**Sprung camera rickshaw: product brief**

**Who needs it and why**
- Public broadcasters' drama and outside-broadcast units, buying under a framework tender.
- A seated operator films while a grip pushes. Track takes too long to lay.
- The product is an unpowered, sprung platform with a swivel seat, two large wheels, a castor behind and a push handle.

**Volume and cost**
- 150 a year.
- Works cost at most €2,400 each. Tooling for the whole product at most €10,000.

**Load and ride**
- Payload 200 kg.
- At least 20 mm of upward wheel travel left with a 100 kg operator aboard.
- Ground clearance at least 130 mm under every fixed part with full payload, at the highest setting. The platform can be set at least 40 mm lower for steadiness.

**Size and mass**
- Passes an 850 mm clear door opening.
- 39 kg ready to roll.
- Handle, seat and main wheels come off for the van with no more than one hand tool.

**People**
- Seat turns full circle. Its height adjusts by at least 130 mm without tools.
- Handle grip can be set anywhere from 850 to 1,000 mm above the floor, at any ride height.
- The grip takes 400 N in any fore-and-aft or up-and-down direction, at its longest setting.
- A foot brake parks the empty cart on level ground.

**Must fit existing equipment**
- Two upright camera poles of 42 mm (41.85 to 42.15).
- Seat position also accepts a 50 mm pole.
- M10 threads in the platform and M8 threads in its sides for accessories.

**Environment**
- Rain, dust, gravel, and cables across the path.

**Tender conditions**
- Wearing parts must be catalogue items that the buyer can source elsewhere for ten years.

## Design

**What the wheels and the handle must carry**

The seat stands 98 mm behind the main axle, and the trailing castor touches the floor 522 mm behind it. The 200 kg payload puts 1,962 × 98 / 522 = 0.37 kN on the castor and 0.8 kN on each main wheel. With the cart's own weight a main wheel carries about 1.0 kN. I design for a knock of twice that, 2 kN.

The handle's worst case is 400 N square to its tubes at full length. The bar is then 1,333 mm from the pivot, so the moment is 533 N m.

**Seat just behind the axle**

One seat position further back would put 0.7 kN on the castor. At 98 mm the payload adds only 0.37 × 522 / 1,405 = 0.14 kN, at the fully extended bar, to what the pusher needs to lift the castor over a cable. The price is balance: a rider who leans well forward can tip the cart, so the pusher keeps hold of the handle while anyone is aboard. Two castors under the deck's front corners, reset with the ride height, must catch it; how high they hang, to clear the floor on compressed springs and while the rear castor is lifted over a cable, has to be worked out.

The main wheels are 20 inch. To climb a 10 mm cable from rest takes 0.29 of the wheel's load, against 0.38 for a 300 mm wheel.

**Keeping the wheel upright in 83 mm**

To pass the door with some 50 mm to spare on each side, the cart stays within 740 mm. That leaves a suspension arm only 83 mm between the pivot by the deck and the wheel's upright. A single swing arm of that length would tilt the wheel by its whole 26° of swing. A trailing arm would keep it upright, but the wheel's offset would twist the arm and its pivot. I use two wishbones, 83 mm below and 66 mm above, with their outer pivots 115 mm apart. The wheel rises 37 mm and its 1.3° lean changes by less than half a degree.

At full bump the wheel acts at about 80 mm from the lower pivot and the shock at 49 mm, so the 2 kN knock puts 2 × 80 / 49 = 3.3 kN on the shock. Its 81 N/mm spring gives 2.2 kN there. The rubber bumper must supply the rest.

The pivots are PTFE-lined bronze bushes on steel sleeves, which need no grease. The worst carries about 1.3 kN on 12 × 9 mm, or 12 MPa. Taken square to the lower arm's leg, 10 × 20 mm and 19 mm long beyond the cross bar, that force gives 37 MPa.

**Getting shock loads into the deck**

The deck is one 15 mm plate of 6061-T6, 648 × 494 mm. One wheel's 1.0 kN acts 284 mm outside the seat's screws. If only 260 mm of the deck's length carries it, the stress is 29 MPa, so stiffness sets the thickness. A 10 mm plate would save 4 kg but bend 3.4 times as far under the camera poles.

A 12 mm side plate stands on each edge. The shock's upper eye is 58 mm inside it. A bracket screwed only above the upper arm's window would twist the narrow strip there. Its cheeks therefore run down to feet below the window, 74 mm under the top screws. Two braces back each plate. Dowels locate the pivot block, plate and bracket, and so both wishbone axes. The side plates are 7075-T6, because accessories hang on their M8 threads; everything else milled is 6061.

**Three ride heights from one bolt**

Each upright has three axle holes at 25.4 mm steps. An M12 bolt carries the wheel on two sealed 6301 bearings. From the 2 kN knock the outer one takes 1.5 kN of its 4.15 kN static rating. The threads are steel inserts, because the bolt is tightened to 80 N m and undone often. The castor's stem slides in a clamp to level the deck.

**A handle that cannot slip**

A friction joint at the pivot would have to hold 267 N m a side. At a friction of 0.15 and a 20 mm radius that is 89 kN of clamping, far beyond a hand lever. Instead, an 8 mm sprung pin on each side enters one of three hardened bushes, 121 mm from the pivot. It carries 533 / 0.121 / 2 = 2.2 kN, or 44 MPa in shear. The handle has only three angles, 13.5°, 28.5° and 40.5°; its telescopic length fills in the heights.

The lower tubes are 32 × 2.5 mm. Each takes 200 N × 1,241 mm at its mount's mouth, or 156 MPa. The upper tubes are 24 × 3 mm and take 137 MPa where they leave the tees at full length.

Those figures are for a load at mid-bar. At the end of an outer grip the same 400 N puts 400 × (368 + 216) / 432 = 541 N on the near side: 422 MPa in its lower tube and 370 MPa in its upper one, or about 395 MPa where the thread for the guide ends and leaves 2 mm of wall. 6061-T6 yields at about 276 MPa, so these four tubes are 7075-T6, which yields at about 480 MPa. The neck of the tube guide, 17.7 mm over a 12 mm bore, then sees about 460 MPa. That is too much for brass, so the guides are 42CrMo4, quenched and tempered to yield above 700 MPa.

**Clamps that really close**

A plain slit ring of this thickness spends much of its screw's force on bending itself. The pole sockets, seat adapter, handle mounts and bar clamps, and the tees where they hold the cross tube, have a second cut that frees a jaw. The uncut wall carries the pole's or tube's moment.

The seat adapter is bored for a 50 mm pole. A turned cup lines it and takes the cone of a catalogue chair lift with 153 mm of stroke.

**Milling from stock at 150 a year**

Casting dies for the arms, uprights and clamps would soon use up the €10,000. I mill these from bar and plate, so each shape is a profile with holes from few sides, and inside corners have cutter radii. Slits are 2 mm saw cuts. The handle tubes are sawn from drawn stock. Sleeves, axle bushes, collars and tube guides are turned from 42CrMo4 bar. One side plate, bracket, upright and pair of arms serves both sides.

Wheels, tyres, bearings, pivot bushes, shocks, castor, gas lift, seat, levers and index pins are bought. There are no cables or hoses.

**Building and servicing it**

- Each lower arm is joined to its pivot block and shock, then lifted under the deck. The bolts in the deck's notches have hexagon heads for an open spanner.
- Each upper arm goes into its bracket, the bracket onto the side plate, and the plate onto the deck. Braces and upright follow.
- Sockets, handle mounts, castor arm, wheels, seat and handle come last.
- For the van, two levers and two pull pins free the handle, one lever frees the seat, and a 19 mm spanner removes the wheels.

**Check against the brief**

- Payload 200 kg: the arms, pivots, bearings and deck hold the vertical load by calculation; the moulded wheels, side loads on them and the bumper's share of a knock are to be tested. At full payload only about 3 mm of travel remains before the bumper.
- Travel left with 100 kg: met, about 27 mm, the last 11 mm against the bumper.
- Clearance: not shown. With 200 kg on the seat and unsquashed tyres it is about 142 mm against 130, under the screw heads near the deck's front, which dips most; only wheels and castors reach lower. What the tyres' squash and a load on the camera poles take off has to be worked out; if it is more than 12 mm, the uprights' axle holes must move down. Lowering: met, 51 mm.
- Door: met, 737 mm over the top bar.
- Mass 39 kg: missed, at about 42.5 kg. The deck alone is 12 kg. Pockets 10 mm deep under half the deck must take out 4 kg, and what the front castors and thicker mount collars add beyond 0.5 kg must come off elsewhere; that and the deck's stiffness have to be worked out.
- Van: met, one spanner.
- Seat: met, full circle and 153 mm.
- Grip height: met. At 40.5° it spans 772 to 1,135 mm empty at the highest ride, and about 700 to 1,060 mm loaded at the lowest, with the deck levelled. Changing the length needs a hexagon key.
- 400 N on the grip: tubes and pins meet it at mid-bar. On an outer grip it is missed. The tubes hold the near side's 541 N by calculation, and so does the pin, with 541 × 1,333 / 121 = 6.0 kN or 119 MPa in shear, but the mount's cut collar doesn't. I estimate 130 to 260 MPa in the collar at mid-bar, where the upper figure is about the yield of 6061-T6, and 2.7 times as much, 350 to 700 MPa, on an outer grip. The collars must be thicker, by how much has to be worked out; they and the guides on the upper tubes are to be tested under both loads.
- Parking: to be tested. Only the lightly loaded castor has a brake.
- Poles and threads: met, with bores of 42.2 and 50.1 mm, M10 in the deck and M8 in the sides. The poles' resistance to twisting, estimated at 69 to 81 N m, is to be tested.
- Weather: to be tested. The wheel bearings have only their own seals.
- Catalogue wearing parts: missed for some. The pivot sleeves, the spacers on which the shocks' eyes turn and the handle's tube guides are turned to drawing; the tyres, bearings, pivot bushes, shocks, castor and gas lift are catalogue items, but ten years' supply from other sources isn't shown and has to be confirmed with their makers. Catalogue needle-bearing inner rings, with washers for flanges, and shock spacers must replace the turned ones, and catalogue guide rings must take the wear on the tube guides; the fits have to be worked out.
- Works cost and tooling: not costed; both must be priced against €2,400 and €10,000 before release. Milling from stock, shared left and right parts, bought units and 7075 only in the side plates and telescopic tubes serve them.

The model that follows doesn't have the front castors, the lighter deck, the thicker mount collars or the catalogue wearing parts yet. We won't release it before they are in.

design.py (build123d, millimetres) builds the pieces and their assembly, and ends with product, the parts list, where each made piece names the folder of its shop programs. Its other words: bodies: what moves as one, the first standing still; joins: how the copies of a body hold; joints: a tree, each at 0 in the pose drawn; stops: copies that meet at the end of a range; loops: pins that close a linkage; followers: pushed along until they touch; rolls: how it runs on the floor; springs: their two ends; order: each copy with the way it comes from, and how far; show: about six seconds of the product at work; along: threaded on before the wire is fixed; seat: steadied by a rider; carries: the load of its use; yearly: how many are made in a year; spec: the ratings, loads, sizes and flows of such a product; drives: what moves each axis; tools: tool points with their payload; tolerances: datums, sizes and fits that matter, by piece. Part 1 of 3:

FILE: design.py
"""Camera rickshaw: a sprung aluminium deck between two 20 inch wheels, with a swivel seat, a rear castor and a telescopic push handle."""

import math
from itertools import accumulate
from typing import NamedTuple

from build123d import *


SIDES = (1, -1)  # right and left, as seen from the front
X, Y, Z = Vector(1, 0, 0), Vector(0, 1, 0), Vector(0, 0, 1)
PITCH = {3: 0.5, 4: 0.7, 5: 0.8, 6: 1, 8: 1.25, 10: 1.5, 12: 1.75, 16: 1.5, 20: 1.5}  # M16 and M20 are fine threads
CLEAR = {5: 5.5, 6: 6.6, 8: 8.5}
WASHER = {6: (6.4, 12, 1.6), 10: (10.5, 20, 2)}  # ISO 7089: bore, outside, thickness
WIDE_WASHER, WEDGE_WASHER = (6.4, 18, 1.6), (13, 19.5, 2)  # ISO 7093 M6 and DIN 25201 M12
DOWEL_D, DOWEL_L = 6, 16  # ISO 2338 m6 in H7; they locate block, plate and bracket, and so both wishbones
DOWEL_SLOT_W, DOWEL_SLOT_L = DOWEL_D + 0.05, 8  # of each pair, one dowel enters a hole and the other a slot in line with it
DOWEL_CORE, DOWEL_DEPTH = DOWEL_D - 0.2, DOWEL_L / 2 + 1
LEAD = 0.5  # usual lead-in of a seat or thread
EDGE = 1  # chamfer on plates and arms
BREAK, NOSE = 0.3, 1.5  # deck and side plates are too large to tumble: their openings are chamfered on both faces, and their square corners rounded
CORNER, DEEP_CORNER = 6.5, 8.5  # milled inside corners
SLIT = 2  # saw cut of every clamp
FIT = 0.1  # a clamp's bore over the turned piece that it takes
TUBE_FIT = 0.2  # the same over drawn tube, EN 754-7, which may be 0.15 large
CLOSE_FIT = 0.15  # the same over the end of a tube under 30, which may be 0.1 large
ROOT_D, ROOT_Z, JAW_CUT_Z = 5, 7, 6  # a jaw's cross cut runs past the thinnest wall, beside the tube's axis, and ends in a drilled root

# Deck
DECK_L, DECK_CLEAR, DECK_T, DECK_CLIP = 648, 470, 15, 20  # 470 lies between the side plates
PLATE_T = 12
DECK_W = DECK_CLEAR + 2 * PLATE_T
PLATE_IN, PLATE_OUT = DECK_CLEAR / 2, DECK_W / 2
PLATE_X = PLATE_IN + PLATE_T / 2
CLEARANCE, SAG = 178, 6  # under the deck with a 60 kg operator; empty it stands SAG higher, and with 200 kg 17 lower
DECK_Z = CLEARANCE + SAG + DECK_T
AXLE_Y = 19
NOTCH_X, NOTCH_HALF = 173, 64
GRID_X, GRID_Y, GRID_FIRST, GRID_ROWS = 45, 90, -288, 7  # M10 accessory threads
DECK_PLAIN_D = 9
DECK_PLAIN = [(0, -312), (0, -86), (0, 7), (10, -277), (117, -271), (117, -218), (145, -245), (161, -245), (231, -270), (45, 288), (63, 288), (146, 303)]
DECK_PLAIN += [(59, GRID_FIRST + 12 + GRID_Y * row) for row in (1, 2, 3)]

# Side plates; heights from the deck
PLATE_FRONT, PLATE_REAR, PLATE_H, PLATE_CLIP, TAIL_H = -230, 287, 164, 20, 26
WINDOW_HALF, WINDOW_SILL, WINDOW_H = 54, 90, 145  # the upper arm's window
ARCH = [(WINDOW_HALF, 0), (WINDOW_HALF, 34), (24, 49), (9, 82)]  # half of the opening for the lower arm and the spring
PLATE_SCREWS = (-212, -150, -100, -58, 96, 140, 200, 262)  # loaded in tension and toward the deck's middle, not toward its edge
PLATE_DOWELS = [AXLE_Y + s * 145 for s in SIDES]  # the rear one in a hole of the deck, the front one in a slot
CHEESE_FIRST, CHEESE_STEP, CHEESE_ROWS, CHEESE_TOP = 101, 25.4, (92, 125), (171, 144)  # M8 threads, from the axle
SLOT_W, SLOT_L, SLOT_Z = 9, 49, 53
SLOTS = [(AXLE_Y + s * (CHEESE_FIRST + CHEESE_STEP * k), SLOT_Z) for s in SIDES for k in range(4)]
ROSETTE_AT, ROSETTE_D, ROSETTE_T, ROSETTE_SCREW_R = (-198, 100), 35, 5, 7.2
STOP_AT = (-216, 52)  # a screw in the outer face, idle while no footrest is fitted
GUSSET_W, GUSSET_H, GUSSET_L, GUSSET_LAND, GUSSET_INSET, GUSSET_SPREAD = 22, 24, 28, 2, 6, 7
GUSSET_Y = DECK_L / 2 - EDGE - GUSSET_L / 2
# The suspension draws each plate inward, against a brace on either side of its arch
BRACE_W, BRACE_H, BRACE_T, BRACE_LAND, BRACE_TOE, BRACE_INSET, BRACE_SCREW_Z = 32, 56, 16, 10, 4, 9, 30
BRACES = [AXLE_Y + s * 88 for s in SIDES]

# Wheels
TRACK, CAMBER = 635, 1.3  # between the tyres' crowns, which lean in
TYRE_R, TYRE_W, TREAD_BLOCKS, TREAD_DEPTH = 254, 47, 96, 2.5  # 20 x 1.75, ETRTO 47-406; the tread has no mould nibs
CASING_R = TYRE_R - TYRE_W / 2
BEAD_R, RIM_R, RIM_IN_R, RIM_HALF, RIM_SEAT = 203, 210, 180, 16.5, 14  # ETRTO 406 bead seat
HUB_D, HUB_OUT, HUB_IN, SPOKES, SPOKE_W, BLADE_T = 62, 25, 35, 5, 25, 10
SPOKE_ANGLES = (72, 52)
BEARING_BORE, BEARING_RING, BEARING_D, BEARING_W, HUB_SPACER_D = 12, 19.5, 37, 12, 18  # 6301-2RS, 4.15 kN static
AXLE_STEP, AXLE_HOLES, AXLE_L, AXLE_THREAD = 25.4, 3, 90, 30
COLLAR_D, COLLAR_L = 38, 4
AXLE_BORE, AXLE_NOSE, AXLE_FLANGE, SPIGOT_D, SPIGOT_L = 12.1, 19, 32, 18, 3  # axle bush
INSERT_D, INSERT_L, INSERT_SUNK = 16, 15, SPIGOT_L + 0.5  # a steel thread in each axle hole, for 80 N m


def swung(point, angle):
    """A point of a plane, turned about the origin."""
    c, s = math.cos(math.radians(angle)), math.sin(math.radians(angle))
    return point[0] * c - point[1] * s, point[0] * s + point[1] * c


def reach(start, offset, angle):
    u, v = swung(offset, angle)
    return start[0] + u, start[1] + v


# Double wishbones; places are (x, z) on the right side
LOWER_PIVOT, LOWER_L, LOWER_DROOP, LOWER_BAR = (190, DECK_Z - 9), 83, 3, (17, 64)
UPPER_L, UPPER_DROOP, UPPER_BAR = 66, 6, (37, 47)
ARM_HALF, ARM_H, LEG_T, ARM_CORNER = 50, 20, 10, 4.5
UPRIGHT_PITCH, UPRIGHT_T, UPRIGHT_H, UPRIGHT_THREADS = 115, 22, 131, (57, 77)
UPRIGHT_STEP, UPRIGHT_STEP_Z = 3.5, (116, 122)  # its back clears the bracket's screws until the shock is past its stroke
# Each pivot is a flanged steel sleeve, clamped by an M8 screw at 18 N m, on which the arm's bush turns
BUSH_BORE, BUSH_D, BUSH_L, BUSH_FLANGE_D, BUSH_FLANGE, END_PLAY = 12, 14, 9, 20, 1, 0.2  # ISO 3547 bush, pressed into H7
JOURNAL_BORE, JOURNAL_FLANGE_D, JOURNAL_FLANGE, JOURNAL_L = 8.2, 18, 2, 13.5
LOWER_SCREW_L, UPPER_SCREW_L = 30, 25
HOST_HALF = ARM_HALF - LEG_T - BUSH_FLANGE - END_PLAY - JOURNAL_FLANGE
PIVOT_HEAD = HOST_HALF + JOURNAL_L
LUG_T, CHEEK_T = 19, 14  # of the pivot block and of the shock bracket
SHOCK_FOOT, SHOCK_L, SHOCK_LEAN, SHOCK_STROKE = (49, 27.5), 150, 25, 25
FORK_GAP, FORK_T, FORK_R, FORK_BASE = 24, 8, 11, (31, 15)
EYE_D, EYE_W, EYE_BORE = 21, 12, 12
SPRING_D, SPRING_WIRE, SPRING_TURNS, SPRING_TOP, SPRING_FITTED, SPRING_FREE = 42, 6.5, 7, 50, 80, 82.5  # 81 N/mm: a 100 kg operator takes up 28% of the travel
DAMPER_D, DAMPER_BORE, DAMPER_END, ROD_D, BUMPER_L, BUFFER_L = 23, 18, 88, 10, 20, 3
BUMP = 26  # swing of the lower arm, 37 of wheel travel; the last 8 degrees squeeze the bumper by 7
LOWER_OUTER = reach(LOWER_PIVOT, (LOWER_L, 0), -LOWER_DROOP)
UPPER_OUTER = reach(LOWER_OUTER, (0, UPRIGHT_PITCH), CAMBER)
UPPER_PIVOT = reach(UPPER_OUTER, (-UPPER_L, 0), -UPPER_DROOP)
SHOCK_LOW = reach(LOWER_PIVOT, SHOCK_FOOT, -LOWER_DROOP)
SHOCK_TOP = reach(SHOCK_LOW, (0, SHOCK_L), SHOCK_LEAN)
WHEEL_CENTRE = reach((TRACK / 2, 2 * TYRE_R), (0, -TYRE_R), CAMBER)
AXLE_OUT, AXLE_UP = (round(v, 1) for v in swung((WHEEL_CENTRE[0] - LOWER_OUTER[0], WHEEL_CENTRE[1] - LOWER_OUTER[1]), -CAMBER))
AXLE_BUSH_L = AXLE_OUT - HUB_IN - UPRIGHT_T / 2
BLOCK_R, BLOCK_L, BLOCK_T, BLOCK_HALF = 11, 55, 14, 54
BLOCK_SCREW_X, BLOCK_SCREWS, BLOCK_DOWEL_X, BLOCK_DOWELS = 152, (-46.5, -29.5, 29.5, 46.5), 165, (-38, 38)
BRACKET_TOP = DECK_Z + PLATE_H
BRACKET_W, BRACKET_CLIP, BRACKET_HEEL, BRACKET_TOE, BRACKET_SLOT, BRACKET_STEP, BRACKET_STEP_HALF = 40, 13, 20, 38, 28, 2, 29
BRACKET_SCREWS, BRACKET_SCREW_DROP = (-40, -24, -8, 8, 24, 40), 10
# Each cheek runs on to a foot below the window, so that the shock's moment meets the plate as a pull and a push 74 apart
FOOT_T, FOOT_TOP, FOOT_END, FOOT_SCREW_DROP, FOOT_DOWEL_DROP, RELIEF_R, RELIEF_AT = 14, 75, 105, 84, 97, 13, (7, -32)
FEET = [s * (HOST_HALF - CHEEK_T / 2) for s in SIDES]
CLEVIS_R = BRACKET_TOP - BRACKET_STEP - SHOCK_TOP[1]

# Pole sockets and clamp levers
POLE_D, SOCKET_D, SOCKET_H, SOCKET_FLOOR, SOCKET_AT = 42, 58, 78, 16, (194, -206)  # for 42 mm poles
SOCKET_LUG, SOCKET_LUG_HALF, SOCKET_LUG_H, SOCKET_SCREW, SOCKET_BOLTS = 40, 15, 24, (31, 68), (-12, 12)
SOCKET_SAW_D, SOCKET_SAW_AT = 125, (42, SOCKET_H + 19.5)
# A cross cut frees the rear jaw, so many degrees round from the slit, and ends in a drilled root
SOCKET_JAW, SOCKET_JAW_Z, SOCKET_ROOT_D, SOCKET_CROSS_SAW_D, SOCKET_CROSS_SAW_AT = 135, 42, 10, 100, 54
LEVER_L, LEVER_H, LEVER_HUB, LEVER_STUD, SPACER_D, SPACER_L = 80, 38, 19, 40, 16, 11
FLAT_LEVER_H, FLAT_LEVER_STUD = 24, 45  # on the handle's mounts, where they pass between the side plate and the tyre

# Seat
SEAT_Y = GRID_FIRST + 4.5 * GRID_Y
SEAT_LOW, SEAT_HIGH = 304, 457  # deck to the seat's base
SEAT_Z = DECK_Z + SEAT_LOW
SEAT_POLE_D, FLANGE_W, FLANGE_T, FLANGE_CLIP, BOSS_D, BOSS_H = 50, 114, 12, 4, 72, 51  # for a 50 mm pole
BOSS_THREAD = (16, -26.5)  # a spare M4 thread in the rim, closed by a button head
BOSS_LUG, BOSS_LUG_HALF, BOSS_SCREW, BOSS_TURN = 53, 15, (45, 40), -45  # the clamp is turned so that its lever lies between the flange's screws
BOSS_SAW_D, BOSS_SAW_Y, BOSS_SLIT_Z = 125, 72, 17
BRIDGE_D, BRIDGE_H = 53, 22
BRIDGE_SPIGOT, BRIDGE_FLOOR, BRIDGE_BORE = 50, 2.5, 24  # the floor keeps the thin cup round, and lies 3.5 below the lift
COLUMN_D, COLUMN_WALL, COLUMN_FOOT, COLUMN_TOP, CYLINDER_D, CYLINDER_FOOT, CYLINDER_TOP = 50, 2, 7, 232, 28, 16, 288  # from the deck
TAPER, TAPER_L = 1 / 20, 80  # the usual cone of a chair gas lift, 1 degree 26, which runs straight off its 50 tube
BRIDGE_CONE = [((COLUMN_D - TAPER * (COLUMN_FOOT + TAPER_L - BOSS_H - BRIDGE_H + z)) / 2, z) for z in (BRIDGE_H - 1, BRIDGE_H + BRIDGE_SPIGOT - BRIDGE_FLOOR)]
BRIDGE_MOUTH = [(COLUMN_D / 2, 0), (COLUMN_D / 2, BRIDGE_H - 4), *BRIDGE_CONE, (BRIDGE_BORE / 2, BRIDGE_CONE[1][1])]  # the cone bears only where the boss backs it
SEAT_PLATE_T, SEAT_SCREWS = 3.5, [(x, y) for x in (-55, 55) for y in (-55, 85)]
DISH_R, DISH_FLOOR_R, DISH_DEPTH, DISH_BLEND, DISH_WALL = 60, 33, 21, 30, 4.5  # under the seat's plate
SEAT_LEVER_PIVOT, SEAT_LEVER_SWING, VALVE_PROUD, SEAT_SEAM = (-22, -9), 6, 2, 0.5
SEAT_ROWS = [  # along the middle of the foam: y, z, lean, half width, thickness, dish
    (-117, 26, 0, 85, 8, 0), (-115, 26, 0, 98, 20, 1), (-110, 26, 0, 112, 32, 1), (-99, 26, 0, 128, 42, 2), (-83, 26, 0, 142, 45, 4),
    (-62, 26, 0, 153, 46, 5), (-37, 26, 0, 160, 47, 7), (-10, 25, 0, 164, 47, 8), (18, 25, 0, 165, 47, 9), (46, 25, 0, 164, 47, 10),
    (74, 25, 2, 161, 47, 10), (102, 25, 4, 155, 47, 10), (126, 25, 6, 147, 46, 9), (147, 25, 9, 135, 46, 8), (163, 26, 13, 119, 45, 7),
    (177, 29, 18, 102, 45, 6), (191, 35, 24, 89, 44, 5), (206, 45, 31, 82, 43, 5), (222, 58, 37, 78, 42, 5), (237, 73, 42, 76, 41, 5),
    (251, 87, 46, 74, 40, 5), (264, 102, 49, 73, 39, 5), (274, 115, 51, 71, 38, 4), (284, 128, 53, 68, 37, 4), (293, 141, 54, 61, 34, 3),
    (300, 151, 54, 49, 28, 2), (304, 157, 54, 34, 18, 1), (306, 160, 54, 20, 8, 0)]
SEAT_RIBS = [  # row at the middle, rows that the ends curve back, half length, height
    (4.4, 1.4, 95, 0.4), (5.4, 1.4, 92, 0.4), (6.4, 1.4, 88, 0.4), (7.4, 1.4, 84, 0.4), (8.3, 1.5, 79, 0.4), (9.1, 1.6, 74, 0.4), (9.9, 1.7, 68, 0.4), (10.8, 2.1, 61, 1.5),
    (16.2, -0.3, 54, 2), (17.9, -0.3, 49, 3), (19.6, -0.3, 46, 3), (21.4, -0.3, 42, 3), (23.2, -0.3, 39, 3)]

# Castor; heights of its arm from the deck
STEM_D, STEM_Y, STEM_L, CASTOR_H = 25, 503, 259, 128
CASTOR_R, CASTOR_W, CASTOR_TRAIL, CASTOR_TURN, CASTOR_STUD = 50, 32, 38, 17, 20
PEDAL_PIVOT, PEDAL_SWING = (52, 111), 12
CASTOR_ARM_T, CASTOR_ARM_TOP, CASTOR_ARM_H, CASTOR_ARM_END, CASTOR_ARM_SLOPE = 34, 124, 32, 540, 53
CASTOR_ARM_TOE, CASTOR_ARM_HEEL, CASTOR_ARM_STEP = 243, 322, 22
CASTOR_ARM_SCREWS, STEM_SCREW_Y = (264, 280, 296, 312), 528
POCKET_W, POCKET_DEPTH = 18, 3

# Handle; s runs along the tubes from their pivot, n square to them, upward
HANDLE_PIVOT, HANDLE_ANGLE, HANDLE_SWING, HANDLE_GAUGE = (253, DECK_Z + 70), 28.5, (-15, 12), 432
HANDLE_SHORT, HANDLE_LONG, HANDLE_SET = 813, 1372, 1074  # over mount and top clamp
MOUNT_W, MOUNT_R, MOUNT_L, MOUNT_TOP, MOUNT_FLOOR, MOUNT_SLIT = DECK_CLEAR - HANDLE_GAUGE, 20, 92, 35, 10, 63
MOUNT_SCREW, PIN_S, PIN_D, PIN_STROKE = (79, 26), 36, 5, 7
MOUNT_SAW_D, MOUNT_SAW_AT, SIGHT_HOLE, SIGHT_D = 100, (109.5, 33), (17, 7), 4
# The cross cut frees the collar's inner jaw only, and ends in a drilled root; the outer wall and the floor run on whole, and carry the handle's moment
MOUNT_CROSS_SAW_D, MOUNT_CROSS_SAW_AT, MOUNT_ROOT_N, MOUNT_ROOT_D, SEAM_DEPTH = 80, (-39.5, 21), -11, 8, 0.6
HANDLE_PIVOT_D, HANDLE_PIVOT_PLAY, HANDLE_PIVOT_L = 15, 0.05, PLATE_T + FIT  # a spigot of the mount, in a reamed hole of the side plate
HANDLE_STOP, HANDLE_STOP_D, HANDLE_STOP_L, HANDLE_STOP_THREAD, STOP_SLOT_W = (6, 20), 8, 16, 11, 8.2  # ISO 7379, in a slot that ends the swing
# A sprung, hardened pin on the mount's arm enters one of three hardened bushes in the plate, and sets the angle: 2.2 kN a side at 533 N m
HANDLE_SETTINGS, INDEX_R, INDEX_ANGLE = (HANDLE_SWING[0], 0, HANDLE_SWING[1]), 121, 132.5
INDEX_ARM_T, INDEX_ARM_R, INDEX_ARM_ROOT = 16, 15, 8
LOCK_D, LOCK_PLAY, LOCK_STROKE, LOCK_THREAD, LOCK_THREAD_L = 8, 0.04, 10, 16, 15
INDEX_BUSH_D, INDEX_BUSH_L = 12, 10  # DIN 179, pressed into H7, flush with the plate's inner face
HANDLE_LOCK = swung((INDEX_R, 0), INDEX_ANGLE)
INDEX_BUSHES = [reach(HANDLE_PIVOT, HANDLE_LOCK, HANDLE_ANGLE + setting) for setting in HANDLE_SETTINGS]
LOWER_D, UPPER_D, CROSS_D, BAR_D, BAR_L = 32, 24, 25, 28, 737
LOWER_WALL, UPPER_WALL, TUBE_WALL = 2.5, 3, 2  # for 400 N across the bar at full length
LOWER_BORE = LOWER_D - 2 * LOWER_WALL
TEE_S, TEE_HALF, TEE_L, TEE_CHAMFER, TEE_ARM, TEE_ARM_HALF, TEE_FLOOR = 657, 19, 42, 8, 61, 16, 21
TEE_LUG, TEE_LUG_L, TEE_LUG_HALF, TEE_WEB, TEE_SCREW, TEE_WEB_SCREWS = 31.5, 26, 10.5, 27.5, (24.5, 29), [(-54, -21.5), (-40, -21.5)]
TEE_SAW_D, TEE_WEB_SAW_AT, TEE_CROSS_SLIT, TEE_JAW_SLIT = 100, (-70, -44), 5, -32
TEE_JAW_CUT = [(-TEE_WEB, 0), (TEE_ARM_HALF, JAW_CUT_Z)]  # its floor rises from the web's slit to the root
CLAMP_W, CLAMP_R, CLAMP_L, CLAMP_TOP, CLAMP_KEEL, CLAMP_CHAMFER, CLAMP_FLOOR = 36, 19, 52, 21, 31, 3, 16
CLAMP_FLUTE_X, CLAMP_FLUTE_D, CLAMP_FLUTE_DEPTH = 10, 8, 1.5
CLAMP_BAR_SCREW, CLAMP_TUBE_SCREW, CLAMP_COUNTERBORE, CLAMP_SEAT = -21.5, (-42.5, -20), 11, CLAMP_W / 2 - 6.5
CLAMP_JAW_SLIT, CLAMP_SAW_D, CLAMP_SAW_AT = -32, 125, (-82, -50)  # two cuts free the jaws on the upper tube
CROSS_BOLT_Y, CROSS_BOLT_L, CROSS_BOLT_COUNTERBORE = -24, 40, 9.5  # an M5 through both walls of the upper tube backs the jaws
BAR_S = HANDLE_SET - MOUNT_R - CLAMP_R
SLIDE_IN, SLIDE_OUT = HANDLE_SHORT - HANDLE_SET, HANDLE_LONG - HANDLE_SET
PLUG_FLANGE, PLUG_L, PLUG_R, PLUG_GROOVE = 2, 38, LOWER_BORE / 2 - 0.15, (PIN_S - MOUNT_FLOOR - 3.5, PIN_S - MOUNT_FLOOR + 3.5)
GUIDE_R, GUIDE_BORE, GUIDE_THREAD, GUIDE_SPIGOT, GUIDE_RELIEF = LOWER_BORE / 2 - 0.35, 12, 20, 20, (17.7, 3)
LOWER_START = MOUNT_FLOOR + PLUG_FLANGE
LOWER_TUBE_L = TEE_S - LOWER_START
GUIDE_START, UPPER_START = MOUNT_FLOOR + PLUG_L - SLIDE_IN, TEE_S - SLIDE_OUT
GUIDE_L, UPPER_TUBE_L = UPPER_START - GUIDE_START, BAR_S - CLAMP_FLOOR - UPPER_START
CROSS_L = HANDLE_GAUGE - 2 * TEE_FLOOR
GRIP_D, GRIP_L, MIDDLE_GRIP_D, MIDDLE_GRIP_L, CAP_T = 38, 119, 43, 378, 2.5
GRIP_BORE = BAR_D - 1  # the foam is stretched over the bar
BAR_TUBE_L = BAR_L - 2 * CAP_T


class Drilling(NamedTuple):
    """A hole from its mouth along its way. kind: drill, flat, ream, bore or tap; step: diameter and depth of a wider mouth."""

    kind: str
    at: Vector
    way: Vector
    d: float
    depth: float
    through: bool = True
    step: tuple = ()
    lead: float = LEAD

    @property
    def core(self):
        return self.d - 0.2 if self.kind == "ream" else math.ceil(round(self.d - PITCH[self.d], 2) * 10) / 10

    @property
    def core_depth(self):
        return self.depth if self.through else self.depth + (1 if self.kind == "ream" else 2 * PITCH[self.d])


def hole(kind, at, way, d, depth, **more):
    return Drilling(kind, Vector(at), way, d, depth, **more)


def clamp_hole(at, way, size, width):
    """Clear as far as the slit, tapped beyond it."""
    return hole("tap", at, way, size, width, step=(CLEAR[size], width / 2))


def dowel_hole(at, way, depth, through=False):
    return hole("ream", at, way, DOWEL_D, depth, through=through, lead=0.3)


def pivot_hole(x, side, z, depth, through=True):
    return hole("tap", (x, side * HOST_HALF, z), Y * -side, 8, depth, through=through, lead=0.3)


def outline(points, plane=Plane.XY, rounds=()):
    """A polygon; rounds: (corner's number, radius)."""
    with BuildSketch(plane) as sketch:
        Polygon(*points, align=None)
        for number, radius in rounds:
            fillet(sketch.vertices().sort_by_distance((*points[number], 0))[0], radius)
    return sketch.sketch


def turn(points, mode=Mode.ADD, rounds=()):
    """Revolves a half section of (radius, z) about Z."""
    revolve(outline(points, Plane.XZ, rounds), Axis.Z, mode=mode)


def ring(bore, d, low, high):
    return [(bore / 2, low), (d / 2, low), (d / 2, high), (bore / 2, high)]


def block(xs, ys, zs, mode=Mode.ADD):
    with Locations((min(xs), min(ys), min(zs))):
        Box(*(abs(b - a) for a, b in (xs, ys, zs)), align=Align.MIN, mode=mode)


def pin(at, way, d, length, mode=Mode.ADD):
    with Locations(Plane(at, z_dir=way)):
        Cylinder(d / 2, length, align=(Align.CENTER, Align.CENTER, Align.MIN), mode=mode)


def hexagon(across_flats, low, high, mode=Mode.ADD):
    with BuildSketch(Plane.XY.offset(low)) as sketch:
        RegularPolygon(across_flats / 2, 6, major_radius=False)
    extrude(sketch.sketch, high - low, mode=mode)


def sink(holes, far=0):
    """Cuts the holes, each with its lead-in; a blind thread or reamed hole runs on at its core size. far: the chamfer where a through hole comes out."""
    cutters = []
    for h in holes:
        stages = [*([h.step] if h.step else []), (h.d, h.depth)]
        if h.kind in ("tap", "ream") and not h.through:
            stages.append((h.core, h.core_depth))
        points, top = [(0, 0)] + [(stages[0][0] / 2 + h.lead, 0)] * bool(h.lead), h.lead
        for d, depth in stages:
            points, top = points + [(d / 2, top), (d / 2, depth)], depth
        if far and h.through:
            points[-1:] = [(h.d / 2, top - far), (h.d / 2 + far, top)]
        cutters.append(Plane(h.at, z_dir=h.way) * Solid.revolve(outline([*points, (0, top)], Plane.XZ).face(), 360, Axis.Z))
    add(cutters, mode=Mode.SUBTRACT)


def dowel_slots(places, way, depth):
    """Cuts a slot along Y at each place."""
    with BuildSketch(*(Plane(place, x_dir=Y, z_dir=way) for place in places)) as sketch:
        SlotOverall(DOWEL_SLOT_L, DOWEL_SLOT_W)
    extrude(sketch.sketch, depth, dir=way, mode=Mode.SUBTRACT)


def outermost(part, axis):
    levels = part.faces().filter_by(axis).group_by(axis)
    return levels[0] + levels[-1]


def rims(part, axis):
    """The outer edges of the two outermost faces along an axis."""
    return [edge for face in outermost(part, axis) for edge in face.outer_wire().edges()]


def mouths(part, axis):
    """The edges of the openings in those faces."""
    return [edge for face in outermost(part, axis) for wire in face.inner_wires() for edge in wire.edges()]


def tangent(point, centre, radius, side):
    """Where a line from the point touches the circle."""
    u, v = point[0] - centre[0], point[1] - centre[1]
    return reach(centre, (radius, 0), math.degrees(math.atan2(v, u) + side * math.acos(radius / math.hypot(u, v))))


# ---- Deck and side plates

DECK_PLATE_SLOTS = [(s * PLATE_X, PLATE_DOWELS[1], -DECK_T) for s in SIDES]
DECK_BLOCK_SLOTS = [(s * BLOCK_DOWEL_X, AXLE_Y + BLOCK_DOWELS[0], -DECK_T) for s in SIDES]


def deck_holes():
    """Threads and plain holes of the accessory grid, the clearance holes of what is screwed to the deck, and from below its dowel holes."""
    grid = [(GRID_X * column, GRID_FIRST + GRID_Y * row) for row in range(GRID_ROWS) for column in range(-2, 3) if column or row < GRID_ROWS - 1]
    places = {
        DECK_PLAIN_D: sorted({(s * x, y) for x, y in DECK_PLAIN for s in SIDES}),
        CLEAR[8]: [(0, y) for y in CASTOR_ARM_SCREWS] + [(s * SOCKET_AT[0], SOCKET_AT[1] + y) for s in SIDES for y in SOCKET_BOLTS]
        + [(s * (PLATE_IN - BRACE_INSET), y) for s in SIDES for y in BRACES],
        CLEAR[6]: [(s * PLATE_X, y) for s in SIDES for y in PLATE_SCREWS] + [(s * BLOCK_SCREW_X, AXLE_Y + y) for s in SIDES for y in BLOCK_SCREWS],
        CLEAR[5]: [(s * (PLATE_IN - GUSSET_INSET), GUSSET_Y - s * GUSSET_SPREAD) for s in SIDES]}
    return [*(hole("tap", p, -Z, 10, DECK_T) for p in grid),
            *(hole("drill", p, -Z, d, DECK_T, lead=LEAD if d == DECK_PLAIN_D else BREAK) for d, spots in places.items() for p in spots),
            *(dowel_hole((s * PLATE_X, PLATE_DOWELS[0], -DECK_T), Z, DECK_T, through=True) for s in SIDES),
            *(dowel_hole((s * BLOCK_DOWEL_X, AXLE_Y + BLOCK_DOWELS[1], -DECK_T), Z, DOWEL_DEPTH) for s in SIDES)]


def make_deck():
    half = DECK_L / 2
    right = [(PLATE_OUT - DECK_CLIP, -half), (PLATE_OUT, DECK_CLIP - half), (PLATE_OUT, AXLE_Y - NOTCH_HALF), (NOTCH_X, AXLE_Y - NOTCH_HALF),
             (NOTCH_X, AXLE_Y + NOTCH_HALF), (PLATE_OUT, AXLE_Y + NOTCH_HALF), (PLATE_OUT, half)]
    rounds = [(n, CORNER) for n in (3, 4, 9, 10)] + [(n, NOSE) for n in (2, 5, 6, 7, 8, 11)]
    with BuildPart() as part:
        extrude(outline(right + [(-x, y) for x, y in right[::-1]], rounds=rounds), DECK_T, dir=-Z)
        chamfer(rims(part, Axis.Z), EDGE)
        dowel_slots(DECK_PLATE_SLOTS, Z, DECK_T)
        dowel_slots(DECK_BLOCK_SLOTS, Z, DOWEL_DEPTH)
        chamfer(mouths(part, Axis.Z), BREAK)
        sink(deck_holes(), far=BREAK)
    return part.part


PLATE_PIVOT = HANDLE_PIVOT[0], HANDLE_PIVOT[1] - DECK_Z


def plate_holes():
    cheese = [(CHEESE_FIRST + CHEESE_STEP * k, z) for k in range(4) for z in CHEESE_ROWS] + [CHEESE_TOP]
    threads = {8: [(AXLE_Y + s * y, z) for s in SIDES for y, z in cheese], 6: [ROSETTE_AT, STOP_AT, *((AXLE_Y + y, PLATE_H - FOOT_SCREW_DROP) for y in FEET)],
               3: [(ROSETTE_AT[0], ROSETTE_AT[1] + s * ROSETTE_SCREW_R) for s in SIDES]}
    reamed = {HANDLE_PIVOT_D: [PLATE_PIVOT], INDEX_BUSH_D: [(y, z - DECK_Z) for y, z in INDEX_BUSHES]}
    clear = {CLEAR[6]: [(AXLE_Y + y, PLATE_H - BRACKET_SCREW_DROP) for y in BRACKET_SCREWS] + [(y, BRACE_SCREW_Z) for y in BRACES],
             CLEAR[5]: [(GUSSET_Y + s * GUSSET_SPREAD, GUSSET_INSET + 1) for s in SIDES]}
    return [*(hole("tap", (PLATE_T / 2, *p), -X, d, PLATE_T, lead=BREAK) for d, spots in threads.items() for p in spots),
            *(hole("drill", (PLATE_T / 2, *p), -X, d, PLATE_T, lead=BREAK) for d, spots in clear.items() for p in spots),
            *(hole("ream", (PLATE_T / 2, *p), -X, d, PLATE_T, lead=BREAK) for d, spots in reamed.items() for p in spots),
            *(dowel_hole((PLATE_T / 2, AXLE_Y + y, PLATE_H - FOOT_DOWEL_DROP), -X, PLATE_T, through=True) for y in FEET),
            *(hole("tap", (0, y, 0), Z, 6, 17, through=False) for y in PLATE_SCREWS), *(dowel_hole((0, y, 0), Z, DOWEL_L / 2) for y in PLATE_DOWELS)]


def make_side_plate():
    """One plate serves both sides. The upper arm works in its window, the lower arm and the shock in its arch, the handle's stop screw in the curved slot."""
    arch = [(AXLE_Y - y, z) for y, z in ARCH] + [(AXLE_Y + y, z) for y, z in ARCH[::-1]]
    points = [(PLATE_FRONT, 0), *arch, (DECK_L / 2, 0), (DECK_L / 2, TAIL_H), (PLATE_REAR, TAIL_H),
              (PLATE_REAR, PLATE_H - PLATE_CLIP), (PLATE_REAR - PLATE_CLIP, PLATE_H), (PLATE_FRONT + PLATE_CLIP, PLATE_H), (PLATE_FRONT, PLATE_H - PLATE_CLIP)]
    stop = HANDLE_ANGLE + math.degrees(math.atan2(HANDLE_STOP[1], HANDLE_STOP[0]))
    with BuildPart() as part:
        extrude(outline(points, Plane.YZ, [(n, CORNER) for n in (2, 3, 4, 5, 6, 7, 11)] + [(n, NOSE) for n in (0, 1, 8, 9, 10)]), PLATE_T / 2, both=True)
        chamfer(rims(part, Axis.X), EDGE)
        with BuildSketch(Plane.YZ):
            with Locations((AXLE_Y, (WINDOW_SILL + WINDOW_H) / 2)):
                RectangleRounded(2 * WINDOW_HALF, WINDOW_H - WINDOW_SILL, CORNER)
            with Locations(SLOTS):
                SlotOverall(SLOT_L, SLOT_W, rotation=90)
            with BuildLine(mode=Mode.PRIVATE):
                swing = CenterArc(PLATE_PIVOT, math.hypot(*HANDLE_STOP), stop + HANDLE_SWING[0], HANDLE_SWING[1] - HANDLE_SWING[0])
            SlotArc(swing, STOP_SLOT_W)
        extrude(amount=PLATE_T, both=True, mode=Mode.SUBTRACT)
        chamfer(mouths(part, Axis.X), BREAK)
        sink(plate_holes(), far=BREAK)
    return part.part


def gusset_holes():
    return [hole("tap", (-GUSSET_INSET, -GUSSET_SPREAD, 0), Z, 5, 11.5, through=False), hole("tap", (0, GUSSET_SPREAD, GUSSET_INSET + 1), -X, 5, 9.5, through=False)]


def make_gusset():
    with BuildPart() as part:
        extrude(outline([(0, 0), (0, GUSSET_H), (-GUSSET_LAND, GUSSET_H), (-GUSSET_W, GUSSET_LAND), (-GUSSET_W, 0)], Plane.XZ), GUSSET_L / 2, both=True)
        sink(gusset_holes())
    return part.part


def brace_holes():
    return [hole("tap", (-BRACE_INSET, 0, 0), Z, 8, 17, through=False), hole("tap", (0, 0, BRACE_SCREW_Z), -X, 6, 14.5, through=False)]


def make_brace():
    """The plate leans on its top; the screw at its heel holds it down on its toe."""
    with BuildPart() as part:
        extrude(outline([(0, 0), (0, BRACE_H), (-BRACE_LAND, BRACE_H), (-BRACE_W, BRACE_TOE), (-BRACE_W, 0)], Plane.XZ), BRACE_T / 2, both=True)
        sink(brace_holes())
    return part.part


# ---- Suspension

BLOCK_TOP = DECK_Z - DECK_T - LOWER_PIVOT[1]


def block_holes():
    return [*(hole("tap", (BLOCK_SCREW_X - LOWER_PIVOT[0], y, BLOCK_TOP), -Z, 6, BLOCK_T) for y in BLOCK_SCREWS),
            *(dowel_hole((BLOCK_DOWEL_X - LOWER_PIVOT[0], y, BLOCK_TOP), -Z, DOWEL_L / 2) for y in BLOCK_DOWELS), *(pivot_hole(0, s, 0, LUG_T) for s in SIDES)]


def make_pivot_block():
    """Hangs under the deck; its two lugs rise into the notch. Origin on the lower arm's pivot."""
    bottom, inner = BLOCK_TOP - BLOCK_T, HOST_HALF - LUG_T
    chin = (-BLOCK_R + 6, bottom)
    half = [(-BLOCK_L, -BLOCK_HALF), (-BLOCK_R, -BLOCK_HALF), (-BLOCK_R, -HOST_HALF), (BLOCK_R, -HOST_HALF), (BLOCK_R, -inner), (-BLOCK_R, -inner)]
    with BuildPart() as part:
        with BuildSketch(Plane.XZ):
            Polygon((-BLOCK_L, bottom), chin, tangent(chin, (0, 0), BLOCK_R, 1), (0, 0), (-BLOCK_R, 0), (-BLOCK_R, BLOCK_TOP), (-BLOCK_L, BLOCK_TOP), align=None)
            Circle(BLOCK_R)
        extrude(amount=BLOCK_HALF, both=True)
        plan = outline(half + [(x, -y) for x, y in half[::-1]], rounds=[(n, ARM_CORNER) for n in (2, 5, 6, 9)])
        extrude(plan, -bottom, both=True, mode=Mode.INTERSECT)
        for ys in ((-BLOCK_HALF, -HOST_HALF), (-inner, inner), (HOST_HALF, BLOCK_HALF)):
            block((-BLOCK_R, BLOCK_R), ys, (BLOCK_TOP, BLOCK_R), Mode.SUBTRACT)
        sink(block_holes())
    return part.part


def arm_holes(length):
    return [hole("ream", (x, s * ARM_HALF, 0), Y * -s, BUSH_D, LEG_T) for x in (0, length) for s in SIDES]


def wishbone(length, bar):
    """Two legs and a cross bar. Origin on the inner pivot, X toward the wheel."""
    gap, end = ARM_HALF - LEG_T, ARM_H
    with BuildPart() as part:
        with BuildSketch(Plane.XZ):
            with Locations((length / 2, 0)):
                SlotCenterToCenter(length, ARM_H)
        extrude(amount=ARM_HALF, both=True)
        chamfer(rims(part, Axis.Y), EDGE)
        for near, far in ((bar[0], -end), (bar[1], length + end)):
            fork = outline([(near, -gap), (near, gap), (far, gap), (far, -gap)], rounds=[(0, ARM_CORNER), (1, ARM_CORNER)])
            extrude(fork, ARM_H, both=True, mode=Mode.SUBTRACT)
        sink(arm_holes(length))
    return part.part


def make_upper_arm():
    return wishbone(UPPER_L, UPPER_BAR)


def fork_holes(x, z):
    return [hole("drill", (x, s * (FORK_GAP / 2 + FORK_T), z), Y * -s, 8.1, FORK_T) for s in SIDES]


def make_lower_arm():
    """The wishbone with a fork for the shock's lower eye. With the wheel lifted to full bump, that eye's bolt draws out inside the side plate."""
    heel, toe = FORK_BASE, (LOWER_BAR[1], FORK_BASE[1])
    with BuildPart() as part:
        add(wishbone(LOWER_L, LOWER_BAR))
        with BuildSketch(*(Plane.XZ.offset(s * (FORK_GAP + FORK_T) / 2) for s in SIDES)):
            Polygon((heel[0], 0), (toe[0], 0), toe, tangent(toe, SHOCK_FOOT, FORK_R, 1), tangent(heel, SHOCK_FOOT, FORK_R, -1), heel, align=None)
            with Locations(SHOCK_FOOT):
                Circle(FORK_R)
        extrude(amount=FORK_T / 2, both=True)
        sink(fork_holes(*SHOCK_FOOT))
    return part.part


def upright_holes():
    screws = (0, LOWER_SCREW_L), (UPRIGHT_PITCH, UPPER_SCREW_L)
    return [*(hole("tap", (UPRIGHT_T / 2, 0, AXLE_UP + AXLE_STEP * k), -X, INSERT_D, UPRIGHT_T, step=(SPIGOT_D, INSERT_SUNK)) for k in range(AXLE_HOLES)),
            *(pivot_hole(0, s, z, length - JOURNAL_L + 2, through=False) for s in SIDES for z, length in screws),
            *(hole("tap", (-4, s * HOST_HALF, z), Y * -s, 5, 8, through=False) for s in SIDES for z in UPRIGHT_THREADS)]


def make_upright():
    """Carries the axle in one of three holes: 178, 152 or 127 under the deck. Origin on the lower pivot."""
    half = UPRIGHT_T / 2
    back = UPRIGHT_STEP - half
    points = [(-half, 0), (half, 0), (half, UPRIGHT_H - 2), (half - 2, UPRIGHT_H), (back + 2, UPRIGHT_H), (back, UPRIGHT_H - 2), (back, UPRIGHT_STEP_Z[1]), (-half, UPRIGHT_STEP_Z[0])]
    with BuildPart() as part:
        with BuildSketch(Plane.XZ):
            add(outline(points, rounds=[(6, DEEP_CORNER)]))
            Circle(half)
        extrude(amount=HOST_HALF, both=True)
        chamfer(rims(part, Axis.Y), LEAD)
        sink(upright_holes())
    return part.part


BRACKET_EYE = SHOCK_TOP[0] - PLATE_IN, SHOCK_TOP[1] - BRACKET_TOP
BRACKET_PIVOT = UPPER_PIVOT[0] - PLATE_IN, UPPER_PIVOT[1] - BRACKET_TOP
BRACKET_BOSS, CLEVIS_UNDER = BRACKET_W + BRACKET_PIVOT[0], BRACKET_EYE[1] - CLEVIS_R
FOOT_DOWEL, FOOT_SLOT = ((0, y, -FOOT_DOWEL_DROP) for y in FEET)


def bracket_holes():
    return [*(hole("tap", (0, y, -BRACKET_SCREW_DROP), -X, 6, 15, through=False) for y in BRACKET_SCREWS),
            *(hole("drill", (0, y, -FOOT_SCREW_DROP), -X, CLEAR[6], FOOT_T) for y in FEET), dowel_hole(FOOT_DOWEL, -X, FOOT_T, through=True),
            hole("drill", FOOT_SLOT, -X, DOWEL_CORE, FOOT_T, lead=0),  # drains the slot
            *(pivot_hole(BRACKET_PIVOT[0], s, BRACKET_PIVOT[1], CHEEK_T) for s in SIDES), *fork_holes(*BRACKET_EYE)]


def make_shock_bracket():
    """Clevis for the shock above, two cheeks for the upper arm below, each with a foot on the plate. Origin on the side plate's upper inner edge."""
    crown, ankle = [(0, 0), (BRACKET_CLIP - BRACKET_W, 0), (-BRACKET_W, -BRACKET_CLIP)], (-FOOT_T, -FOOT_TOP)
    beam = [*crown, (-BRACKET_W, -BRACKET_TOE), (15 - BRACKET_W, -BRACKET_TOE), (0, -BRACKET_HEEL)]
    cheek = [*crown, (-BRACKET_W, BRACKET_PIVOT[1]), tangent(ankle, BRACKET_PIVOT, BRACKET_BOSS, -1), ankle, (-FOOT_T, -FOOT_END), (0, -FOOT_END)]
    clevis = [(BRACKET_EYE[0], -BRACKET_STEP), (BRACKET_EYE[0], CLEVIS_UNDER), (-BRACKET_W, CLEVIS_UNDER), (-BRACKET_W, -BRACKET_TOE), (-BRACKET_SLOT, -BRACKET_TOE), (-BRACKET_SLOT, -BRACKET_STEP)]
    gap, far = HOST_HALF - CHEEK_T, -2 * FOOT_END
    with BuildPart() as part:
        extrude(outline(beam, Plane.XZ), ARM_HALF, both=True)
        chamfer(rims(part, Axis.Y), EDGE)
        with BuildSketch(Plane.XZ):
            add(outline(cheek, rounds=[(5, CORNER)]))
            with Locations(BRACKET_PIVOT):
                Circle(BRACKET_BOSS)
            with Locations(RELIEF_AT):  # for the upper arm's cross bar at full bump
                Circle(RELIEF_R, mode=Mode.SUBTRACT)
        extrude(amount=HOST_HALF, both=True)
        with BuildSketch(Plane.XZ):
            add(outline(clevis, rounds=[(2, CORNER)]))
            with Locations(BRACKET_EYE):
                Circle(CLEVIS_R)
        extrude(amount=FORK_GAP / 2 + FORK_T, both=True)
        between = [(-gap, CLEVIS_UNDER), (gap, CLEVIS_UNDER), (gap, far), (-gap, far)]
        extrude(outline(between, Plane.YZ, [(0, DEEP_CORNER), (1, DEEP_CORNER)]), far, both=True, mode=Mode.SUBTRACT)
        block((0, far), (-BRACKET_STEP_HALF, BRACKET_STEP_HALF), (0, -BRACKET_STEP), Mode.SUBTRACT)
        slot = [(-BRACKET_SLOT, -FORK_GAP / 2), (-BRACKET_SLOT, FORK_GAP / 2), (far, FORK_GAP / 2), (far, -FORK_GAP / 2)]
        extrude(outline(slot, rounds=[(0, CORNER), (1, CORNER)]), BRACKET_W, both=True, mode=Mode.SUBTRACT)
        dowel_slots([FOOT_SLOT], -X, DOWEL_DEPTH)
        chamfer(mouths(part, Axis.X), BREAK)
        sink(bracket_holes())
    return part.part


# Turned pieces: the outside as (radius, z), z rising, and the bore's diameter
REDUCER_ROOM, REDUCER_BAND = 0.12, 0.03  # a pair of reducers is so much shorter than its fork, and each is faced to length within the band
REDUCER_L, SLEEVE_L, HUB_SPACER_L = (FORK_GAP - EYE_W) / 2 - END_PLAY, (FORK_GAP - REDUCER_ROOM) / 2, HUB_OUT + HUB_IN - 2 * BEARING_W
JOURNAL_R, GUIDE_NECK, GUIDE_END_Z = BUSH_BORE / 2 - 0.02, GUIDE_L + GUIDE_RELIEF[1], GUIDE_L + GUIDE_SPIGOT

TURNED = {
    "reducer": ([(7.7, 0), (8, 0.3), (8, REDUCER_L), (5.98, REDUCER_L), (5.98, SLEEVE_L - 0.3), (5.68, SLEEVE_L)], 8.1),
    "pivot_sleeve": ([(JOURNAL_FLANGE_D / 2 - 0.3, 0), (JOURNAL_FLANGE_D / 2, 0.3), (JOURNAL_FLANGE_D / 2, JOURNAL_FLANGE), (JOURNAL_R, JOURNAL_FLANGE),
                      (JOURNAL_R, JOURNAL_L - 0.2), (JOURNAL_R - 0.2, JOURNAL_L)], JOURNAL_BORE),
    "axle_bush": ([(AXLE_NOSE / 2, 0), (AXLE_NOSE / 2, 1.5), (AXLE_FLANGE / 2, 1.5), (AXLE_FLANGE / 2, AXLE_BUSH_L), (SPIGOT_D / 2 - 0.03, AXLE_BUSH_L),
                   (SPIGOT_D / 2 - 0.03, AXLE_BUSH_L + SPIGOT_L - 0.5), (SPIGOT_D / 2 - 0.53, AXLE_BUSH_L + SPIGOT_L)], AXLE_BORE),
    "axle_collar": ([(COLLAR_D / 2 - 0.5, 0), (COLLAR_D / 2, 0.5), (COLLAR_D / 2, COLLAR_L - 1), (AXLE_NOSE / 2, COLLAR_L - 1), (AXLE_NOSE / 2, COLLAR_L)], AXLE_BORE),
    "hub_spacer": ([(HUB_SPACER_D / 2 - 0.1, 0), (HUB_SPACER_D / 2, 0.1), (HUB_SPACER_D / 2, HUB_SPACER_L - 0.1), (HUB_SPACER_D / 2 - 0.1, HUB_SPACER_L)], 12.2),
    "lever_spacer": ([(SPACER_D / 2 - 0.5, 0), (SPACER_D / 2, 0.5), (SPACER_D / 2, SPACER_L - 0.5), (SPACER_D / 2 - 0.5, SPACER_L)], CLEAR[8]),
    "seat_bridge": ([(BRIDGE_D / 2 - 0.5, 0), (BRIDGE_D / 2, 0.5), (BRIDGE_D / 2, BRIDGE_H), (SEAT_POLE_D / 2, BRIDGE_H),
                     (SEAT_POLE_D / 2, BRIDGE_H + BRIDGE_SPIGOT - 0.5), (SEAT_POLE_D / 2 - 0.5, BRIDGE_H + BRIDGE_SPIGOT)], BRIDGE_BORE),
    "tube_guide": ([(GUIDE_R - 0.5, 0), (GUIDE_R, 0.5), (GUIDE_R, GUIDE_L), (GUIDE_RELIEF[0] / 2, GUIDE_L), (GUIDE_RELIEF[0] / 2, GUIDE_NECK),
                    (GUIDE_THREAD / 2, GUIDE_NECK), (GUIDE_THREAD / 2, GUIDE_END_Z - 1), (GUIDE_THREAD / 2 - 1, GUIDE_END_Z)], GUIDE_BORE),
    "tube_plug": ([(15.2, 0), (15.9, 0.7), (15.9, PLUG_FLANGE), (PLUG_R, PLUG_FLANGE), (PLUG_R, PLUG_GROOVE[0]), (9.5, PLUG_GROOVE[0]),
                   (9.5, PLUG_GROOVE[1]), (PLUG_R, PLUG_GROOVE[1]), (PLUG_R, PLUG_L - 1), (PLUG_R - 1, PLUG_L)], 0),
    "castor_stem": ([(STEM_D / 2 - 1, 0), (STEM_D / 2, 1), (STEM_D / 2, STEM_L - 2), (STEM_D / 2 - 2, STEM_L)], 0)}
BORE_LEAD = 0.3
STEM_THREAD = hole("tap", (0, 0, 0), Z, 12, CASTOR_STUD + 3, through=False)


def turned(name, holes=(), mouth=None):
    """mouth: a wider, shaped part of the bore as (radius, z), from z = 0."""
    outside, bore = TURNED[name]
    length, r = outside[-1][1], bore / 2
    (wide, _), *taper = mouth or [(r, 0)]
    inside = [(r + BORE_LEAD, length), (r, length - BORE_LEAD), *taper[::-1], (wide, BORE_LEAD), (wide + BORE_LEAD, 0)] if bore else [(0, length), (0, 0)]
    with BuildPart() as part:
        turn(outside + inside)
        if holes:
            sink(holes)
    return part.part


def make_shock_reducer():
    """Two slip into the fork with an eye; the bolt draws them together, and the eye stays free."""
    return turned("reducer")


def make_pivot_sleeve():
    """Its flange spreads the screw's force over the aluminium, and takes the arm's end thrust."""
    return turned("pivot_sleeve")


def make_axle_bush():
    return turned("axle_bush")


def make_axle_collar():
    return turned("axle_collar")


def make_hub_spacer():
    return turned("hub_spacer")


def make_lever_spacer():
    return turned("lever_spacer")


def make_seat_bridge():
    """A cup that lines the 50 mm socket and takes the gas lift's cone. Origin on its top."""
    return turned("seat_bridge", mouth=BRIDGE_MOUTH)


def make_castor_stem():
    return turned("castor_stem", [STEM_THREAD])


def make_tube_plug():
    """Closes a lower tube; the pull pin enters its groove and the tube guide stops on it."""
    return turned("tube_plug")


def make_tube_guide():
    """Screwed into an upper tube's end. It slides in the lower tube, and stops against the tee at full length."""
    return turned("tube_guide")


# ---- Sockets, seat adapter, castor arm

def socket_holes(side):
    return [hole("bore", (0, 0, SOCKET_H), -Z, POLE_D + 2 * FIT, SOCKET_H - SOCKET_FLOOR, through=False, lead=EDGE),
            *(hole("tap", (0, y, 0), Z, 8, SOCKET_FLOOR) for y in SOCKET_BOLTS),
            clamp_hole((side * SOCKET_SCREW[0], -SOCKET_LUG_HALF, SOCKET_SCREW[1]), Y, 8, 2 * SOCKET_LUG_HALF)]


def socket_root(angle=SOCKET_JAW):
    """angle: its direction from the socket's axis."""
    out = X.rotate(Axis.Z, angle)
    return hole("flat", out * SOCKET_D / 2 + Z * SOCKET_JAW_Z, -out, SOCKET_ROOT_D, SOCKET_D / 4, lead=0)


def pole_socket(side):
    """The lever draws the free rear jaw onto the pole; the front and inner wall run on whole, and carry the pole's moment."""
    x, y = swung((SOCKET_CROSS_SAW_AT, 0), SOCKET_JAW / 2)
    with BuildPart() as part:
        with BuildSketch(Plane.XY.offset(SOCKET_H)) as head:
            Circle(SOCKET_D / 2)
            with Locations((side * SOCKET_LUG / 2, 0)):
                Rectangle(SOCKET_LUG, 2 * SOCKET_LUG_HALF)
            fillet([v for v in head.vertices() if abs(abs(v.Y) - SOCKET_LUG_HALF) < 0.01], CORNER)
        extrude(amount=-SOCKET_LUG_H)
        chamfer(part.faces().sort_by(Axis.Z)[-1].edges(), EDGE)
        pin((0, 0, 0), Z, SOCKET_D, SOCKET_H - SOCKET_LUG_H)
        pin((side * SOCKET_SCREW[0], -SOCKET_LUG_HALF, SOCKET_SCREW[1]), -Y, SPACER_D + 1, SOCKET_LUG_HALF, Mode.SUBTRACT)
        pin((side * SOCKET_SAW_AT[0], -SLIT / 2, SOCKET_SAW_AT[1]), Y, SOCKET_SAW_D, SLIT, Mode.SUBTRACT)
        pin((side * x, y, SOCKET_JAW_Z - SLIT / 2), Z, SOCKET_CROSS_SAW_D, SLIT, Mode.SUBTRACT)
        sink([*socket_holes(side), socket_root(90 + side * (SOCKET_JAW - 90))])
    return part.part


def make_right_socket():
    return pole_socket(1)


def make_left_socket():
    with BuildPart() as part:
        add(mirror(pole_socket(1), Plane.YZ, mode=Mode.PRIVATE))
    return part.part


def adapter_holes(turn=BOSS_TURN):
    """turn: the direction of the clamp."""
    return [hole("bore", (0, 0, BOSS_H), -Z, SEAT_POLE_D + FIT, BOSS_H), hole("tap", (*BOSS_THREAD, BOSS_H), -Z, 4, 10, through=False, lead=0.3),
            *(hole("drill", (x * GRID_X, y * GRID_Y / 2, FLANGE_T), -Z, 11, FLANGE_T) for x in SIDES for y in SIDES),
            clamp_hole((*swung((-BOSS_LUG_HALF, BOSS_SCREW[0]), turn), BOSS_SCREW[1]), X.rotate(Axis.Z, turn), 8, 2 * BOSS_LUG_HALF)]


def make_seat_adapter():
    """Bolts to any square of the deck's grid. Two saw cuts free the rear of its boss."""
    clamp = Plane.XY.rotated((0, 0, BOSS_TURN))
    with BuildPart() as part:
        with BuildSketch() as flange:
            Rectangle(FLANGE_W, FLANGE_W)
            chamfer(flange.vertices(), FLANGE_CLIP)
        extrude(amount=FLANGE_T)
        with BuildSketch(clamp.offset(FLANGE_T)) as boss:
            Circle(BOSS_D / 2)
            with Locations((0, BOSS_LUG / 2)):
                RectangleRounded(2 * BOSS_LUG_HALF, BOSS_LUG, 2)
            fillet([v for v in boss.vertices() if abs(abs(v.X) - BOSS_LUG_HALF) < 0.01 and v.Y < BOSS_D / 2], CORNER)
        extrude(amount=BOSS_H - FLANGE_T)
        chamfer(part.faces().sort_by(Axis.Z)[-1].edges(), EDGE)
        pin((*swung((0, BOSS_SAW_Y), BOSS_TURN), BOSS_SLIT_Z), Z, BOSS_SAW_D, SLIT, Mode.SUBTRACT)
        with BuildSketch(clamp.offset(BOSS_SLIT_Z + SLIT / 2)):
            with Locations((0, BOSS_LUG)):
                Rectangle(SLIT, 2 * BOSS_LUG)
        extrude(amount=BOSS_H, mode=Mode.SUBTRACT)
        sink(adapter_holes())
    return part.part


def castor_arm_holes():
    return [hole("bore", (0, STEM_Y, CASTOR_ARM_TOP), -Z, STEM_D + FIT, CASTOR_ARM_H),
            clamp_hole((CASTOR_ARM_T / 2, STEM_SCREW_Y, CASTOR_ARM_TOP - CASTOR_ARM_H / 2), -X, 8, CASTOR_ARM_T),
            *(hole("tap", (0, y, 0), Z, 8, 16.5, through=False) for y in CASTOR_ARM_SCREWS)]


def make_castor_arm():
    """Rises from the deck's rear edge and clamps the castor's stem."""
    run, under = 1 / math.tan(math.radians(CASTOR_ARM_SLOPE)), CASTOR_ARM_TOP - CASTOR_ARM_H
    points = [(CASTOR_ARM_TOE + 4 * run, 0), (CASTOR_ARM_HEEL, 0), (CASTOR_ARM_HEEL, CASTOR_ARM_STEP), (CASTOR_ARM_HEEL + (under - CASTOR_ARM_STEP) * run, under),
              (CASTOR_ARM_END, under), (CASTOR_ARM_END, CASTOR_ARM_TOP), (CASTOR_ARM_TOE + CASTOR_ARM_TOP * run, CASTOR_ARM_TOP), (CASTOR_ARM_TOE + 4 * run, 4)]
    with BuildPart() as part:
        extrude(outline(points, Plane.YZ, [(2, 10), (3, 20), (6, 45)]), CASTOR_ARM_T / 2, both=True)
        chamfer(rims(part, Axis.X), EDGE)
        with BuildSketch(*(Plane.YZ.offset(s * CASTOR_ARM_T / 2) for s in SIDES)):
            with Locations((447, under + CASTOR_ARM_H / 2)):
                SlotOverall(126, POCKET_W)
            with Locations((322, 58)):
                SlotOverall(88, POCKET_W, rotation=CASTOR_ARM_SLOPE)
        extrude(amount=POCKET_DEPTH, both=True, mode=Mode.SUBTRACT)
        block((-SLIT / 2, SLIT / 2), (STEM_Y, CASTOR_ARM_END), (under, CASTOR_ARM_TOP), Mode.SUBTRACT)
        sink(castor_arm_holes())
    return part.part


# ---- Handle: X across, Y along the tubes, Z square to them

def mount_holes(side):
    """The two M6 threads run out into plain holes from the inner face; the sight hole shows that the tube is home."""
    face, way, thread_l = side * MOUNT_W / 2, X * -side, 18
    return [hole("bore", (0, MOUNT_L, 0), -Y, LOWER_D + TUBE_FIT, MOUNT_L - MOUNT_FLOOR, through=False),
            hole("tap", (face + side * HANDLE_PIVOT_L, 0, 0), way, 6, thread_l), hole("flat", (-face, 0, 0), -way, 10, MOUNT_W + HANDLE_PIVOT_L - thread_l, through=False),
            hole("tap", (face, *HANDLE_STOP), way, 6, thread_l, step=(HANDLE_STOP_D, HANDLE_STOP_L - PLATE_T - END_PLAY)),
            hole("flat", (-face, *HANDLE_STOP), -way, CLEAR[6], MOUNT_W - thread_l, through=False),
            hole("drill", (-face, *SIGHT_HOLE), -way, SIGHT_D, 8, lead=0.3), hole("drill", (-face, MOUNT_SLIT, MOUNT_ROOT_N), -way, MOUNT_ROOT_D, 16, lead=0),
            hole("tap", (face - side * INDEX_ARM_T, *HANDLE_LOCK), -way, LOCK_THREAD, INDEX_ARM_T),
            clamp_hole((face, *MOUNT_SCREW), way, 8, MOUNT_W), hole("tap", (0, PIN_S, MOUNT_TOP), -Z, 10, MOUNT_TOP - 14)]
